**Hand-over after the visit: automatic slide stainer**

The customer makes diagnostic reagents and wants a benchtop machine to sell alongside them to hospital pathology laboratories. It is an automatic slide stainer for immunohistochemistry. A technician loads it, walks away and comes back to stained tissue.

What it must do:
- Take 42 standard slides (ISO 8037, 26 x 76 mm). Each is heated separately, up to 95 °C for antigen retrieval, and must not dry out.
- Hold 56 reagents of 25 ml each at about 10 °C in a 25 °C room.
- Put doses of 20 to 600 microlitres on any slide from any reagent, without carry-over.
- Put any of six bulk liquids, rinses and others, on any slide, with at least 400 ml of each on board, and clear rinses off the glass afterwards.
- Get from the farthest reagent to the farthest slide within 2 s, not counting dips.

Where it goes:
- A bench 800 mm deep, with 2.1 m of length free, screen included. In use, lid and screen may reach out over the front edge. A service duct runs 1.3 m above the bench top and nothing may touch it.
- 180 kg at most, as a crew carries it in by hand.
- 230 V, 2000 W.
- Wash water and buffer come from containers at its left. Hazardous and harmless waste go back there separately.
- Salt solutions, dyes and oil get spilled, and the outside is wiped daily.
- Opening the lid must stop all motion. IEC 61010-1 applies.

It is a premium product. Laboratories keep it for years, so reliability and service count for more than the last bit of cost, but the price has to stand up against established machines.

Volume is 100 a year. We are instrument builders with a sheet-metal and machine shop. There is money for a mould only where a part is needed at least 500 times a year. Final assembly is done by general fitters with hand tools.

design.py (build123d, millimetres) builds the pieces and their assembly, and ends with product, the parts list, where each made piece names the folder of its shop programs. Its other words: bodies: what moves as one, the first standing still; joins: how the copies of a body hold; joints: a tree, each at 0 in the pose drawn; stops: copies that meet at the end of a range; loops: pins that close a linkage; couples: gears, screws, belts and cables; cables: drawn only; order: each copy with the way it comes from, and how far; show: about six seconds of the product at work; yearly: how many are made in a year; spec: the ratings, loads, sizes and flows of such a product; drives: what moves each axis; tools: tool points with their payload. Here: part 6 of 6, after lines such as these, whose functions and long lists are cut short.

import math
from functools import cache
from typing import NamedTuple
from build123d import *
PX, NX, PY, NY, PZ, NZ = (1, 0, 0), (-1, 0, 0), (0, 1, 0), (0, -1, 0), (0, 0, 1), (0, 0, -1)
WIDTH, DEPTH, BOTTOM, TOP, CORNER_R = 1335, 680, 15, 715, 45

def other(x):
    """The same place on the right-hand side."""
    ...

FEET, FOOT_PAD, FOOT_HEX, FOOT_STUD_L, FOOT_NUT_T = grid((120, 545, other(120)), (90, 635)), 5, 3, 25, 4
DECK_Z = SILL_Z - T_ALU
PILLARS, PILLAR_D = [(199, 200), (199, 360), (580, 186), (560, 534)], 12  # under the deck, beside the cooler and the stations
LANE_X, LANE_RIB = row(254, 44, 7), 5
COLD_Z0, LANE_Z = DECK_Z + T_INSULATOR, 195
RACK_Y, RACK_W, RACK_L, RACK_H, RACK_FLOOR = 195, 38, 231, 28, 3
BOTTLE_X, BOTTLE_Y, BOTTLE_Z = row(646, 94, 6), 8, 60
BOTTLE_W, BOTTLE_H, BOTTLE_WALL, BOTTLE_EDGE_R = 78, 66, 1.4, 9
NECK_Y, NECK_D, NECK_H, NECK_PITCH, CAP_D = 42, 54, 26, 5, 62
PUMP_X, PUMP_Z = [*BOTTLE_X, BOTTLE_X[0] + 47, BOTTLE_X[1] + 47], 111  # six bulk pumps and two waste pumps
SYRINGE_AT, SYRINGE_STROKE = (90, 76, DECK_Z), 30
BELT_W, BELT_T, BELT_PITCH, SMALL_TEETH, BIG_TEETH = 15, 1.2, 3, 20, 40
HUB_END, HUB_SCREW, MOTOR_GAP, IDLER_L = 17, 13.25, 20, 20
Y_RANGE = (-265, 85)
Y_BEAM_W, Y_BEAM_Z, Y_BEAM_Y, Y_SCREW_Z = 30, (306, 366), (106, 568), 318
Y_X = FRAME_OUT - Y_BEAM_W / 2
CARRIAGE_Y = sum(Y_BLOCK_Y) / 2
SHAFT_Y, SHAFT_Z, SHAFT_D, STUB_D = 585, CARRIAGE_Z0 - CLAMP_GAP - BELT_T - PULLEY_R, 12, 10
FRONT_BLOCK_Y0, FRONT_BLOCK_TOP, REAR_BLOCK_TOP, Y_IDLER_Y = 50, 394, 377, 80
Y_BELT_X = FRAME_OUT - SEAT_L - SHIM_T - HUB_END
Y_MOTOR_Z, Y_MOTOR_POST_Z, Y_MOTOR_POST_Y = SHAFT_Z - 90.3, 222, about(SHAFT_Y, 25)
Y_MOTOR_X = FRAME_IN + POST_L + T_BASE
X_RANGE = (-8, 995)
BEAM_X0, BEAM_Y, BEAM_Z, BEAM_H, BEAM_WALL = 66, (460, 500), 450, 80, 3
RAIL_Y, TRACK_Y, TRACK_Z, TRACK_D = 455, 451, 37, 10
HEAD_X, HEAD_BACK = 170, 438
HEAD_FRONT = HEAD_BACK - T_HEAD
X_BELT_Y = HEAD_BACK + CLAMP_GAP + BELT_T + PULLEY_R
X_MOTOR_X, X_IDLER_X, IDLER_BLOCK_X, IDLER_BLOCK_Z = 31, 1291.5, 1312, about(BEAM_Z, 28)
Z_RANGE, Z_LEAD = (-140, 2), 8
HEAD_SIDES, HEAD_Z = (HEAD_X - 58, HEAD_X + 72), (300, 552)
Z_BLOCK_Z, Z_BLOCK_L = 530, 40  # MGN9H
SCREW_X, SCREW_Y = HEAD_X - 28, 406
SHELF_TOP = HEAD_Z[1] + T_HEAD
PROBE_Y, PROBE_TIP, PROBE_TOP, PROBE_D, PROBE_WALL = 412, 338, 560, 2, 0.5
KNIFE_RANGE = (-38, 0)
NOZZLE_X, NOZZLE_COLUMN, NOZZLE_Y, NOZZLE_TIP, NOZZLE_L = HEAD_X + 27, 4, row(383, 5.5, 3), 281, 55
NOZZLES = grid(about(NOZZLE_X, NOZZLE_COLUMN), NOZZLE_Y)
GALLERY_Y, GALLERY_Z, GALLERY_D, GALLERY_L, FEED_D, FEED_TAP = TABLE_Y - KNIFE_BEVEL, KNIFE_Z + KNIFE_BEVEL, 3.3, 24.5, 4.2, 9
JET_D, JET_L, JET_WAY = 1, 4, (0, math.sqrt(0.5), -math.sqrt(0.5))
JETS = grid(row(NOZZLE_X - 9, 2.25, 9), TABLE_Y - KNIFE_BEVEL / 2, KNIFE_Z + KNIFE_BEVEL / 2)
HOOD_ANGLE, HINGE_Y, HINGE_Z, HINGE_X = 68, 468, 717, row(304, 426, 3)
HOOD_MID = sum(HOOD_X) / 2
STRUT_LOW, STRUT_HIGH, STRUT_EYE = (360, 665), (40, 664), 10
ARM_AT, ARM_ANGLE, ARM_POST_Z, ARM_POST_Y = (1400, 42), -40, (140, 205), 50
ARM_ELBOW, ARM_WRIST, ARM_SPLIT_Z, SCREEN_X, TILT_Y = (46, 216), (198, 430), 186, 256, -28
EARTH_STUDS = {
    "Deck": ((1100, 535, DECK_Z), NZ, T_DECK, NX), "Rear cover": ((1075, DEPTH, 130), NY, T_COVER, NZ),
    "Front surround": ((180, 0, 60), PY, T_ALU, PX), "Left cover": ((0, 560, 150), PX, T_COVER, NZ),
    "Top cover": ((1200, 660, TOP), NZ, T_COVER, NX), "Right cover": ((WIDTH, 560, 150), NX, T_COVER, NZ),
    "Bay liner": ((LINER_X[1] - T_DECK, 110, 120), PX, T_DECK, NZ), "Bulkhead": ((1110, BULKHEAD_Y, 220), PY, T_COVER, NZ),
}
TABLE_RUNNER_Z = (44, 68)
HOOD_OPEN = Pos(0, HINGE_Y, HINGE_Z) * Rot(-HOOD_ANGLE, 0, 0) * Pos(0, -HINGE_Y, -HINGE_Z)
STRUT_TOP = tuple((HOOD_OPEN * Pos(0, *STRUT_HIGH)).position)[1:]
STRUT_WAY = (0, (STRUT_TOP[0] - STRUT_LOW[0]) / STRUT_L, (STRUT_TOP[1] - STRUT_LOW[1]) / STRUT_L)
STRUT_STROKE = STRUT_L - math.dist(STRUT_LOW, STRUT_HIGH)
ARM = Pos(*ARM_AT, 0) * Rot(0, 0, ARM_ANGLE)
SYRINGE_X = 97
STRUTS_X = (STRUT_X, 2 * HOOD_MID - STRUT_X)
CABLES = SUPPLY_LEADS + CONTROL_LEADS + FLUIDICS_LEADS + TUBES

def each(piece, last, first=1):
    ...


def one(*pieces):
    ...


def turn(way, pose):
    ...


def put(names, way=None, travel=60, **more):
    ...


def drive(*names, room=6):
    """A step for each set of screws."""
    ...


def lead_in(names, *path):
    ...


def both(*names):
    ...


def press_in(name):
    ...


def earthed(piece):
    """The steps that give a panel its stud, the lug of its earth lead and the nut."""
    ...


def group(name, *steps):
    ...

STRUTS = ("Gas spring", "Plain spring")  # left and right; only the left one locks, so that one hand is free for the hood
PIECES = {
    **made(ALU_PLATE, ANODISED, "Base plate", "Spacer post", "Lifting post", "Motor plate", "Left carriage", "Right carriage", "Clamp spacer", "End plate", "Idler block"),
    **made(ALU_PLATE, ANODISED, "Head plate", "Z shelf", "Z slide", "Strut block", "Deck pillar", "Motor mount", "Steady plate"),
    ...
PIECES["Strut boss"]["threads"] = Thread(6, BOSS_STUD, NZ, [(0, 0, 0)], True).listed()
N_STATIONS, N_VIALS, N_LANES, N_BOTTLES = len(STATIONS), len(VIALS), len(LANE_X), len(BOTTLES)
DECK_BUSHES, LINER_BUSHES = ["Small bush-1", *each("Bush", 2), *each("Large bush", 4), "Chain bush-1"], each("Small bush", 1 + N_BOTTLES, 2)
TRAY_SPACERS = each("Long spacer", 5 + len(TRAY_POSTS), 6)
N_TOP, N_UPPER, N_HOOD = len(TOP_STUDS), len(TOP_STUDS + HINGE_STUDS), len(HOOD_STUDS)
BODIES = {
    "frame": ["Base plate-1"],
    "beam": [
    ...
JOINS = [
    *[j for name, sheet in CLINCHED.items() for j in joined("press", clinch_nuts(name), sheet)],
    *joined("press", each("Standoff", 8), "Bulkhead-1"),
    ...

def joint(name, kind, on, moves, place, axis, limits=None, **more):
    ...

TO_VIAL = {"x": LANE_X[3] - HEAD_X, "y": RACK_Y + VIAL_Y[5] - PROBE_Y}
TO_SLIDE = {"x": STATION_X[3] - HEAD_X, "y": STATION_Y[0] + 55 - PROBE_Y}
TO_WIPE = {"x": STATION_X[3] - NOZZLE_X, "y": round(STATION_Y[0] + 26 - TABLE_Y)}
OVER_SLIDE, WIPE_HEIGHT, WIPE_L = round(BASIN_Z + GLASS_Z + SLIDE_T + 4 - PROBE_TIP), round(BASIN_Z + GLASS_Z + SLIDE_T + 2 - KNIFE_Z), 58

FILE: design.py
JOINTS = [
    joint("y", "slide", "frame", "beam", (Y_X, CARRIAGE_Y, Y_BEAM_Z[1] + 5), PY, Y_RANGE),
    joint("x", "slide", "beam", "head", (HEAD_X, TRACK_Y, BEAM_Z + TRACK_Z), PX, X_RANGE),
    joint("z", "slide", "head", "probe", (HEAD_X, HEAD_FRONT - 3, Z_BLOCK_Z), PZ, Z_RANGE),
    joint("knife", "slide", "head", "knife", (NOZZLE_X, HEAD_FRONT - 8, HEAD_Z[0] + sum(TABLE_RUNNER_Z) / 2), PZ, KNIFE_RANGE, after=TO_WIPE),
    joint("syringe", "slide", "frame", "plunger", (SYRINGE_AT[0] + SYRINGE_X, SYRINGE_AT[1], DECK_Z + 70), NZ, (0, SYRINGE_STROKE)),
    joint("cross shaft", "hinge", "frame", "cross shaft", (Y_X, SHAFT_Y, SHAFT_Z), PX),
    joint("y rotor", "hinge", "frame", "y rotor", (Y_MOTOR_X, SHAFT_Y, Y_MOTOR_Z), PX),
    joint("x rotor", "hinge", "beam", "x rotor", (X_MOTOR_X, X_BELT_Y, BEAM_Z + MOTOR_GAP), PZ),
    joint("z rotor", "hinge", "head", "z rotor", (SCREW_X, SCREW_Y, SHELF_TOP), PZ),
    joint("idler 1", "hinge", "frame", "idler 1", (Y_BELT_X, Y_IDLER_Y, SHAFT_Z), PX),
    joint("idler 2", "hinge", "frame", "idler 2", (other(Y_BELT_X), Y_IDLER_Y, SHAFT_Z), PX),
    joint("idler 3", "hinge", "beam", "idler 3", (X_IDLER_X, X_BELT_Y, BEAM_Z), PZ),
    # the hood is fully open at 0, and shut at the end of its range
    joint("hood", "hinge", "frame", "hood", (HOOD_MID, HINGE_Y, HINGE_Z), PX, (0, HOOD_ANGLE), holds_by=["Gas spring rod-1", "Gas spring tube-1"]),
    *[joint(f"strut pivot {i}", "hinge", "frame", f"rod {i}", (x, *STRUT_LOW), PX) for i, x in enumerate(STRUTS_X, 1)],
    *[joint(f"strut {i}", "slide", f"rod {i}", f"tube {i}", (x, *STRUT_TOP), STRUT_WAY, (-STRUT_STROKE - 5, 0)) for i, x in enumerate(STRUTS_X, 1)],
    joint("screen swing", "hinge", "frame", "arm", (*ARM_AT, ARM_SPLIT_Z), PZ, (-20, 60), holds_by=["Arm base-1", "Arm link-1"]),
    joint("screen tilt", "hinge", "arm", "screen", tuple((ARM * Pos(SCREEN_X, TILT_Y, ARM_WRIST[1])).position), turn(PX, ARM), (-8, 8), holds_by=["Arm link-1", "Arm head-1"]),
    *[joint(f"rack {i}", "slide", "frame", f"rack {i}", (x, RACK_Y + RACK_L / 2, LANE_Z), NY, (0, RACK_L), comes_out=True) for i, x in enumerate(LANE_X, 1)],
    *[joint(f"cap {i}", "screw", "frame", f"cap {i}", (x, BOTTLE_Y + NECK_Y, BOTTLE_Z + BOTTLE_H + NECK_H - 8), PZ, (0, 1200), pitch=NECK_PITCH, comes_out=True) for i, x in enumerate(BOTTLE_X, 1)],
]

BELT_RATIO = 360 / (SMALL_TEETH * BELT_PITCH)  # degrees a millimetre
# The cross shaft pulls the beam by both Y belts; only the left one is named with its clamp
COUPLES = [
    {"follows": "cross shaft", "drive": "y", "ratio": -BELT_RATIO, "between": ["Y pulley-1", "Belt clamp-1"], "belt": "Y belt-1"},
    {"follows": "y rotor", "drive": "cross shaft", "between": ["Y motor pulley-1", "Big pulley-1"], "belt": "Reduction belt-1"},
    {"follows": "idler 1", "drive": "cross shaft", "between": ["Idler-1", "Y pulley-1"], "belt": "Y belt-1"},
    {"follows": "idler 2", "drive": "cross shaft", "between": ["Idler-2", "Y pulley-2"], "belt": "Y belt-2"},
    {"follows": "x rotor", "drive": "x", "ratio": BELT_RATIO, "between": ["X pulley-1", "Belt clamp-3"], "belt": "X belt-1"},
    {"follows": "idler 3", "drive": "x rotor", "between": ["Idler-3", "X pulley-1"], "belt": "X belt-1"},
    {"follows": "z rotor", "drive": "z", "ratio": -360 / Z_LEAD, "between": ["Lead screw-1", "Lead nut-1"], "unit": True},
]

STOPS = [
    {"joint": "y", "at": Y_RANGE[0], "between": ["Y buffer-1", "Front block-1"]},
    {"joint": "y", "at": Y_RANGE[1], "between": ["Y buffer-2", "Spacer post-11"]},
    {"joint": "x", "at": X_RANGE[0], "between": ["X slider-2", "Buffer-1"]},
    {"joint": "x", "at": X_RANGE[1], "between": ["X slider-4", "Buffer-2"]},
    {"joint": "z", "at": Z_RANGE[0], "between": ["Z block-1", "Z foot-1"]},
    {"joint": "z", "at": Z_RANGE[1], "between": ["Z block-1", "Z shelf-1"]},
    *[{"joint": "knife", "at": end, "between": ["Lift table-1", "Lift body-1"]} for end in KNIFE_RANGE],
    *[{"joint": "syringe", "at": end, "between": ["Plunger-1", "Syringe pump-1"]} for end in (0, SYRINGE_STROKE)],
    {"joint": "hood", "at": 0, "between": ["Gas spring rod-1", "Gas spring tube-1"]},
    *[{"joint": f"strut {i}", "at": 0, "between": one(f"{strut} rod", f"{strut} tube")} for i, strut in enumerate(STRUTS, 1)],
    {"joint": "hood", "at": HOOD_ANGLE, "between": ["Front pane-1", "Bumper-1"]},
    *[{"joint": f"rack {i}", "at": 0, "between": [f"Rack-{i}", "Cold plate-1"]} for i in range(1, N_LANES + 1)],
    *[{"joint": f"cap {i}", "at": 0, "between": [f"Bottle cap-{i}", f"Bottle-{i}"]} for i in range(1, N_BOTTLES + 1)],
]

HOOD_UP, HOOD_DOWN, HOOD_BACK, HOOD_FRONT = [turn(way, HOOD_OPEN) for way in (PZ, NZ, PY, NY)]
HANDS = ((1, "left", NX, PX), (2, "right", PX, NX))  # number, name, outward, inward

# Welding and the pressing of studs, standoffs and clinch nuts are listed with their groups, but are done before the powder coat
ORDER = [
    # chassis
    put("Base plate-1"),
    put(one("Left frame", "Right frame"), PZ),
    *drive(*both("frame")),
    group("feet", put(each("Foot", len(FEET))), put(each("Foot nut", len(FEET)), PZ, 30)),
    put("@feet", NZ, 25),
    put(["Lifting post-1", "Lifting post-3", "Spacer post-5"], NX),
    put(["Lifting post-2", "Lifting post-4", "Spacer post-6"], PX),
    *drive(*both("low posts"), "mid post", "low arm post"),
    # under the deck
    put(one("Heater supply", "Computer", "Compressor", "Waste valve", "Mains terminal", "Fuse block", "Contactor", "Earth bar", "Inlet bracket", "Toothed washer"), PZ, 120),
    group("dry wall", put("Dry wall-1"), put(each("Grommet", 6, 4), NY, 10)),
    put("@dry wall", PZ, 120),
    put([*one("Drain pan", "Duct half"), "Leak sensor-2"], PZ, 120),
    put("Duct half-2", PZ, 120),
    *drive("dry wall", "duct"),
    put([*each("Supply", 2), *each("Load cell", N_BOTTLES), *each("Deck pillar", len(PILLARS)), "Leak sensor-1", f"Earth lug-{len(EARTH_STUDS) + 1}"], PZ, 120),
    *drive("supplies", "computer", "compressor", "valve", "terminals", "earth", "earth bar", "inlet bracket", "load cells", "cell stops", "pillar feet"),
    put("Mains inlet-1", PY, 60),
    put(each("Cradle", N_BOTTLES), PZ),
    *drive("cradles"),
    group(
        "bay", put("Bay liner-1"), press_in("pumps"), *earthed("Bay liner"), put(LINER_BUSHES, NY, 10),
        put(one("Mains switch", "Stop button"), NY, 35), put("Button nut-1", PY, 35),
    ),
    put("@bay", PZ, 160),
    *drive("liner"),
    put(each("Pump", len(PUMP_X)), NY, 200),
    *drive("pumps"),
    # the deck, built aside
    group("heaters", put(each("Heater plate", N_STATIONS)), put(each("Foil heater", N_STATIONS), NZ, 15)),
    group("holders", put(each("Slide holder", N_STATIONS)), put("@heaters", PZ, 15)),
    group(
        "stations", put("Station plate-1"), put([*each("Heater board", 3), "Drain barb-1"], NZ, 15), *drive("heater boards"),
        put(each("Lead seal", N_STATIONS), PZ, 10), put("@holders", PZ, 20), put(each("Slide stop", N_STATIONS), PZ, 25), *drive("heater plates", "stations"),
    ),
    group(
        "cooler", put("Cold plate-1"), put("Spout-1", PZ, 45), put(each("Lane magnet", N_LANES), PY, 15), put("Edge tape-1", PY, 270),
        put(each("Cooling module", 2), NZ, 10), put("Insulator-1", NZ, 30), put("Heat sink-1", NZ, 10), *drive("heat sink"), put(each("Cooler fan", 2), NZ, 10), *drive("cooler fans"),
    ),
    group("well", put("Wash well-1"), put("Hose barb-1", NZ, 20)),
    group(
        "coupling rail", put("Coupling rail-1"), press_in("coupling rail"), put(each("Bottle coupling", N_BOTTLES), PZ, 35), put(each("Bottle coupling nut", N_BOTTLES), NZ, 20),
    ),
    group(
        "deck", put("Deck-1"), press_in("deck left"), press_in("deck right"), press_in("deck rear"), press_in("cold plate"), press_in("rack ramp"),
        put(each("Deck standoff", 6), NZ, 30), put("@coupling rail", NZ, 30), *drive("coupling rail"), put([*each("Cold spacer", 4), *one("Rack ramp", "Drip plate")], PZ),
        *earthed("Deck"), put(DECK_BUSHES, PZ, 10), put(each("Divider", 2), PZ), put("@cooler", PZ, 140), put("@stations", PZ, 80), put("@well", PZ, 30),
        put(one("Syringe pump", "Plunger"), PZ), put(one("Y chain", "Y chain end"), PZ),
        *drive("dividers", "cold plate", "rack ramp", "station plate", "wash well", "syringe pump", "y chain fixed"),
    ),
    put("@deck", PZ, 650),
    *drive("pillar heads", *both("deck")),
    put(["Spacer post-1", "Spacer post-3", "Spacer post-10"], NX),
    put(["Spacer post-2", "Spacer post-4", "Spacer post-7"], PX),
    *drive(*both("high posts"), "high arm post", "switch post", "spare holes"),
    group("ledge", put("Ledge-1"), *drive("ledge end")),
    put("@ledge", PZ),
    *drive("ledge"),
    # Y axis
    *[
        step
        for i, hand, out, into in HANDS
        for step in (
            group(
                f"{hand} guide", put(f"Y beam-{i}"), put([f"Y rail-{i}", *each("Y block", 2 * i, 2 * i - 1)], PZ, 20), *drive(f"y rail {hand}"),
                put([f"Y dowel-{i}", f"Y dowel-{i + 2}"], into, 15),
            ),
            put(f"@{hand} guide", out),
            group(
                f"{hand} bearings", put(f"Bearing block-{i}"), put([f"Bearing outer ring-{i}", f"Bearing inner ring-{i}"], into, 35),
                put(f"Bearing spacer-{i}", into, 35), put([f"Bearing outer ring-{i + 2}", f"Bearing inner ring-{i + 2}"], into, 10),
            ),
            put(f"@{hand} bearings", out),
            put([f"Front block-{i}", f"Spacer post-{10 + i}"], out),
            *drive(f"y beam {hand}", f"y tabs {hand}", f"rear block {hand}", f"front block {hand}", f"stop post {hand}"),
            put(f"Idler axle-{i}", out),
            put(f"Large washer-{i}", into, 10),
            *drive(f"y axle {hand}", room=30),
            *drive(f"y tension {hand}"),
            put([f"Idler-{i}", f"Idler sleeve-{i}"], out, 30),
            *drive(f"y idler {hand}"),
            put(f"Shaft sleeve-{i}", into, 20),
        )
    ],
    put("Home sensor-1", PX, 20),
    *drive("y sensor"),
    put(each("Spacer post", 9, 8), PZ, 60),
    *drive("y motor posts"),
    group("motor plate", put("Motor plate-1"), put(one("Shaft bearing outer ring", "Shaft bearing inner ring"), NX, 10)),
    group(
        "shaft", put("Cross shaft-1"), put("@motor plate", NX, 70), put("Big pulley-1", NX, 70), put("Coupling-1", NX, 25), put("Coupling-2", PX, 25),
        *drive("big pulley", *both("coupling shaft")),
    ),
    put("@shaft", PZ, 400),
    *drive("y motor plate"),
    group("y motor", put(one("Y motor", "Y rotor")), put("Y motor pulley-1", NX, 30), *drive("y motor pulley")),
    put("@y motor", PX, 50),
    *drive("y motor", room=70),
    put(each("Nut M4", 16, 13), NX, 8),
    put("Reduction belt-1", in_place="threaded"),  # over the shaft's left end, while that is free
    *[
        step
        for i, hand, out, into in HANDS
        for step in (
            group(f"{hand} stub", put(f"Stub shaft-{i}"), put(f"Y pulley-{i}", into, 100), *drive(f"y pulley {hand}"), put(f"Shim-{i}", into, 80)),
            put(f"@{hand} stub", out, 100),
            *drive(f"coupling stub {hand}"),
        )
    ],
    put(each("Y belt", 2), in_place="threaded"),
    # X axis
    *[
        step
        for i, hand, out, into in HANDS
        for step in (
            group(
                f"{hand} carriage", put(f"{hand.title()} carriage-1"), put(f"End plate-{i}", PZ, 20), *drive(f"end plate {hand}"),
                put(f"Y buffer-{2 * i - 1}", NY, 15), put(f"Y buffer-{2 * i}", PY, 15),
            ),
            put(f"@{hand} carriage", out, 100),
            *drive(f"y carriage {hand}", room=100),
            put(f"Clamp spacer-{i}", out, 40),
            put(f"Belt clamp-{i}", out, 40),
            *drive(f"y clamp {hand}"),
        )
    ],
    group(
        "x beam", put("X beam-1"), put(["X rail-1", *each("X slider", 4)], NY, 30), *drive("x rail"), put(each("Buffer", 2), NY, 20),
        put("Home sensor-2", PZ, 20), *drive("x sensor"),
    ),
    put("Y tow arm-1", PZ),
    *drive("y chain towed"),
    lead_in(["@x beam"], (0, 0, 3), (0, -150, 0), (-WIDTH, 0, 0)),
    put(["X dowel-1", "X dowel-3"], NX, 20),
    put(["X dowel-2", "X dowel-4"], PX, 20),
    put(TRAY_SPACERS, PZ, 20),
    put("Chain tray-1", PZ, 20),
    *drive(*both("beam"), "y tow arm", "chain tray"),
    group("steady", put("Steady plate-1"), put(one("Steady outer ring", "Steady inner ring"), PZ, 10)),
    group(
        "x motor", put(one("X motor", "X rotor")), put("X pulley-1", NZ, 45), *drive("x pulley"), put("Motor mount-1", NZ, 60),
        put(each("Steady spacer", 4), NZ, 30), put("@steady", NZ, 15), *drive("x motor"),
    ),
    put("@x motor", NX),
    *drive("x motor mount"),
    group("x idler", put("Idler block-1"), put(["Idler-3", "Idler sleeve-3"], NX, 40), *drive("x idler")),
    put("@x idler", PX),
    *drive("idler block"),
    put("X belt-1", in_place="threaded"),
    # head
    group("probe", put("Probe-1"), put("Probe fitting-1", PZ, 25), put("Probe holder-1", NZ, 220)),
    group("nozzles", put("Nozzle block-1"), put([*each("Nozzle", len(NOZZLES)), "Air barb-1"], PZ, 55), *drive(*both("nozzles"), "knife plug")),
    group(
        "head", put("Head plate-1"), put(one("Z rail", "Z block"), NY, 20), *drive("z rail"), put(one("Z foot", "Camera", "Fork sensor", "Stripper"), NY, 30),
        put(one("Lift body", "Lift table"), NY, 30), *drive("z foot", "camera", "z sensor", "stripper", "knife lift"), put("@nozzles", NY, 40), *drive("nozzle block"),
        put("X tow arm-1", PY, 20), *drive("x tow arm"),
    ),
    put("Belt clamp-3", PZ, 16),
    put("Clamp spacer-3", NY, 30),
    put("@head", NY, 100),
    *drive("sliders", "x clamp"),
    put(one("X chain", "X chain end"), PZ, 120),
    *drive("x chain fixed", "x chain towed"),
    group("z slide", put("Z slide-1"), put("Lead nut-1", PZ, 20), put("Z flag-1", NY, 35), *drive("z nut", "z flag")),
    put("@z slide", NY, 40),
    *drive("z slide"),
    group("z motor", put("Z shelf-1"), put(one("Z motor", "Lead screw"), PZ, 210), *drive("z motor")),
    put("@z motor", PZ, 210),
    *drive("z shelf"),
    put("@probe", PZ, 220),
    *drive("probe holder"),
    put(each("Board spacer", 4), NY, 20),
    put("Head board-1", NY, 20),
    *drive("head board"),
    # rear wall and roof
    group(
        "bulkhead", put("Bulkhead-1"), press_in("splash wall"), press_in("hatch"), press_in("safety relay"), put(each("Standoff", 8), PY, 12), *earthed("Bulkhead"),
        put(one("Control board", "Fluidics board", "Filter fan", "Safety relay"), PY, 20), put(["Filter-1", *each("Grommet", 3, 2)], NY, 20),
        *drive("boards", "filter", "safety relay"),
        put(each("Nut M4", 12, 9), PY, 12),
        put([*each("Long spacer", 5, 3), "Hatch-1"], NY, 20), put("Splash wall-1", NY, 50), *drive("splash wall", "hatch"),
    ),
    put("@bulkhead", PY, 150),
    *drive(*both("bulkhead"), "deck rear"),
    put("Lamp-1", PX, 20),
    put("Lamp-2", NX, 20),
    *drive(*both("lamp")),
    group(
        "roof", put("Roof member-1"), put("Partition-1", NY, 20), *drive("partition"), put(one("Lamp driver", "Lead gland"), NZ, 20),
        *drive("lamp driver", "lead gland", "member front", "member under"),
    ),
    put("@roof", PZ, 550),
    *drive(*both("member")),
    put("Strut boss-1", PX, 20),
    put("Strut boss-2", NX, 20),
    # covers
    group(
        "ports", put("Port panel-1"), put([*each("Hose coupling", 4), *each("Sensor socket", 4)], NX, 40), put([*each("Coupling nut", 4), *each("Socket nut", 4)], PX, 30),
    ),
    put(each("Long spacer", 2), NX),
    put("@ports", NX, 80),
    *drive("port panel"),
    group(
        "front", put("Front surround-1"), put("Sill-1", PY, 40), put([*each("Band stud", 6), *each("Light stud", 2)], NY, 30), *earthed("Front surround"),
        put([*each("Edge band", 2), "Light bar-1"], PY, 30), put(each("Nut M4", 8), PY, 15), put("Light lens-1", NY, 10), put(each("Bumper", 2), PZ, 10),
    ),
    put("@front", NY, 80),
    *drive("jamb left", "jamb right"),
    put("Hood switch-1", NX, 30),
    put("Switch nut-1", NX, 40),
    put("Skirt-1", NX, 120),
    put("Skirt-2", PX, 120),
    *drive(*both("skirt", "skirt side")),
    *[group(piece.lower(), put(f"{piece}-1"), *earthed(piece)) for piece in ("Top cover", "Left cover", "Right cover")],
    group("rear cover", put("Rear cover-1"), *earthed("Rear cover"), put("Fan gasket-1", NY, 20)),
    put("@top cover", PZ, 100),
    *drive(*both("top cover"), "top cover middle"),
    put("@left cover", NX, 30),
    put("@right cover", PX, 30),
    *drive(*both("side cover"), "side cover middle", "side cover front"),
    put(one("Grip", "Prime switch", "Hose pad"), NX, 30),
    put(["Grip-2", "Grommet-1"], PX, 30),
    put("@rear cover", PY, 30),
    *drive("rear cover"),
    # hood
    group(
        "hood", put("Hinge bar-1"), put("Left hood side-1", NX, 30), put("Right hood side-1", PX, 30), put("Handle bar-1", HOOD_FRONT, 30),
        put(each("Hood stud", N_UPPER), HOOD_UP, 20), put(each("Hood stud", N_HOOD, N_UPPER + 1), HOOD_FRONT, 20),
        lead_in(["Front pane-1"], turn((0, 20, 0), HOOD_OPEN), turn((0, 0, -600), HOOD_OPEN)), put(each("Flange nut", N_HOOD, N_UPPER + 1), HOOD_BACK, 12),
        lead_in(["Top pane-1"], turn((0, 0, -20), HOOD_OPEN), turn((0, 600, 0), HOOD_OPEN)), put(each("Flange nut", N_TOP), HOOD_DOWN, 12),
        put(one("Strut block", "Hood magnet"), PX, 30), put("Strut block-2", NX, 30), *drive("strut block left", "strut block right"),
    ),
    put([*each("Hinge leaf", 3), *each("Hinge flap", 3)], NY, 40),
    *drive("hinges fixed"),
    put("@hood", HOOD_UP, 60),
    put(each("Flange nut", N_UPPER, N_TOP + 1), HOOD_DOWN, 12),
    *[
        step
        for i, _, _, into in HANDS
        for step in (
            lead_in(one(f"{STRUTS[i - 1]} rod", f"{STRUTS[i - 1]} tube"), (40 * into[0], 0, 0), (0, 0, -200), (0, -600, 0)),
            put(f"Pivot screw-{i}", into, 50),
            lead_in([f"Pivot screw-{i + 2}"], (50 * into[0], 0, 0), (0, 0, -300), (0, -600, 0)),
        )
    ],
    # screen, bottles and racks
    put(one("Arm base", "Arm link", "Arm head"), PX),
    *drive("arm"),
    put(one("Screen", "Screen glass"), turn(NY, ARM)),
    *drive("screen"),
    group("bottles", put(each("Bottle", N_BOTTLES)), *[put(f"Bottle cap-{i}", PZ, 25, lead=NECK_PITCH, at=(x, BOTTLE_Y + NECK_Y, BOTTLE_Z)) for i, x in enumerate(BOTTLE_X, 1)]),
    put("@bottles", NY, 180),
    group("vials", put(each("Vial", N_VIALS)), put(each("Vial cap", N_VIALS), PZ, 10), put(each("Septum", N_VIALS), PZ, 10)),
    group("racks", put(each("Rack", N_LANES)), put(each("Rack handle", N_LANES), PZ, 30), put(each("Rack magnet", N_LANES), PY, 10), put("@vials", PZ, 40)),
    put("@racks", NY, 450),
]

product = {
    "name": "Immunohistochemistry slide stainer, 42 positions",
    "yearly": 100,
    "pieces": PIECES,
    "bodies": BODIES,
    "joins": JOINS,
    "joints": JOINTS,
    "couples": COUPLES,
    "stops": STOPS,
    "loops": [{"between": [f"tube {i}", "hood"], "at": (x, *STRUT_TOP), "axis": PX} for i, x in enumerate(STRUTS_X, 1)],
    "drives": [
        {"joint": "y", "by": ["Y motor-1", "Y rotor-1"], "rated": 130, "peak": 220, "speed": 400},
        {"joint": "x", "by": ["X motor-1", "X rotor-1"], "rated": 40, "peak": 62, "speed": 600},
        {"joint": "z", "by": ["Z motor-1", "Lead screw-1"], "rated": 70, "peak": 150, "speed": 150},
        {"joint": "knife", "by": ["Lift body-1", "Lift table-1"], "rated": 7, "peak": 11, "speed": 80},
        {"joint": "syringe", "by": ["Syringe pump-1", "Plunger-1"], "rated": 70, "peak": 100, "speed": 25},
    ],
    "tools": [{"on": "Probe-1", "at": (HEAD_X, PROBE_Y, PROBE_TIP), "payload_kg": 0.003}],
    # Rails: 230 V 10 A from the fused inlet through the mains switch to the terminal block, from it to two supplies, and through the contactor to the third.
    #   24 V 62 A, heater supply: 16 mm2 to the fuse block, and from each 20 A fuse 2.5 mm2 to a heater board's XT60 plug, 17.5 A;
    #     there a 2 A fuse, a MOSFET and a thermistor input for each of its 14 foil heaters.
    #   24 V 13 A, first supply: the control board, 9 A. Its fuses: drives 6.3 A, and behind it the head's 2 A; computer with screen and camera 3.15 A;
    #     stop loop, lamps and the head's logic 1.5 A.
    #   24 V 13 A, second supply: the fluidics board, 10 A. Its fuses: pumps 3.15 A, syringe 1.5 A, compressor and valve 2 A, each cooling module 3.15 A, fans 1 A.
    #   5 V 0.5 A: a regulator on each board, for its controller, CAN bus, encoders and sensors.
    # Earth: from the inlet to its own screw on the base, on to the terminal block, the supplies and the earth bar, and from the bar to a stud on
    #   each coated panel. Frames, skirts, dry wall and inlet bracket are screwed to the base on bare seats. No lead reaches the hood.
    # Stop loop: the stop button holds the heater supply's contactor and, in series with the hood switch, the safety relay. As this drops, its prompt
    #   contacts make the four stepper drivers brake and drop a relay on the fluidics board, which feeds syringe, pumps, valve and compressor; 0.2 s later
    #   its delayed contacts drop the relay on the control board that feeds the four drivers. Logic, cooler and fans stay on;
    #   the cooler is switched off when the loop has been open for half an hour, as no pump then clears its condensate.
    # Control board: Y motor and encoder on driver A2, X motor and encoder on driver A1, each 2 A rms, 2.8 A peak, by an eight-core lead.
    #   Inputs for the X and Y home sensors and the prime switch; outputs for the lamp driver and the light bar; the CAN bus to computer and boards.
    # Head board, by a six-core lead through both chains: Z motor and encoder on its driver A1, 1.5 A rms; Z fork sensor; the probe's level sensing;
    #   the knife's lift, 0.35 A, which has its own driver and home switch, on the switched supply and the bus.
    # Fluidics board: a MOSFET for each of eight pumps, waste valve, filter fan, cooler fans, compressor and two cooling modules;
    #   the syringe pump, which has its own driver, on supply and bus; inputs for six load cells, four level sockets and the two leak sensors.
    # Heaters, pumps and valve stay off until their controller enables its registers; its watchdog resets it if it hangs, which turns them off again.
    # No axis has a brake: X and Y lie level, and the motors' detent torque and screw friction hold the light probe and the knife.
    "cables": CABLES,
    "order": ORDER,
    "show": [
        {"move": TO_VIAL, "seconds": 0.9},
        {"move": {"z": -135}, "seconds": 0.9},
        {"move": {"syringe": 18}, "seconds": 0.8},
        {"move": {"z": 0}, "seconds": 0.9},
        {"move": TO_WIPE, "seconds": 0.9},
        {"move": {"knife": WIPE_HEIGHT}, "seconds": 0.5},
        {"move": {"y": TO_WIPE["y"] + WIPE_L}, "seconds": 0.6, "steady": True},
        {"move": {"knife": 0}, "seconds": 0.5},
        {"move": TO_SLIDE, "seconds": 0.3},
        {"move": {"z": OVER_SLIDE}, "seconds": 0.7},
        {"move": {"syringe": 0}, "seconds": 0.8},
        {"move": {"z": 0}, "seconds": 0.7},
        {"move": {"x": 0, "y": 0, "hood": HOOD_ANGLE}, "seconds": 1.6},
    ],
    "spec": {
        "grams": 140000, "volts": 230, "watts": 2000, "hot": dict.fromkeys(each("Foil heater", N_STATIONS), 105),
        "flows": [
            {"of": "water", "bar": 2, "in": (HEAD_X, PROBE_Y, PROBE_TOP - 1), "out": (HEAD_X, PROBE_Y, PROBE_TIP + 1), "bore": 0.8},
            {"of": "water", "bar": 1, "in": (*NOZZLES[0], NOZZLE_TIP + NOZZLE_L - 1), "out": (*NOZZLES[0], NOZZLE_TIP + 1), "bore": 0.8},
            {"of": "air", "bar": 1, "in": (NOZZLE_X, GALLERY_Y, NOZZLE_TIP + NOZZLE_L - 1), "out": tuple(Vector(JETS[4]) - Vector(JET_WAY)), "bore": 0.8},
        ],
    },
}
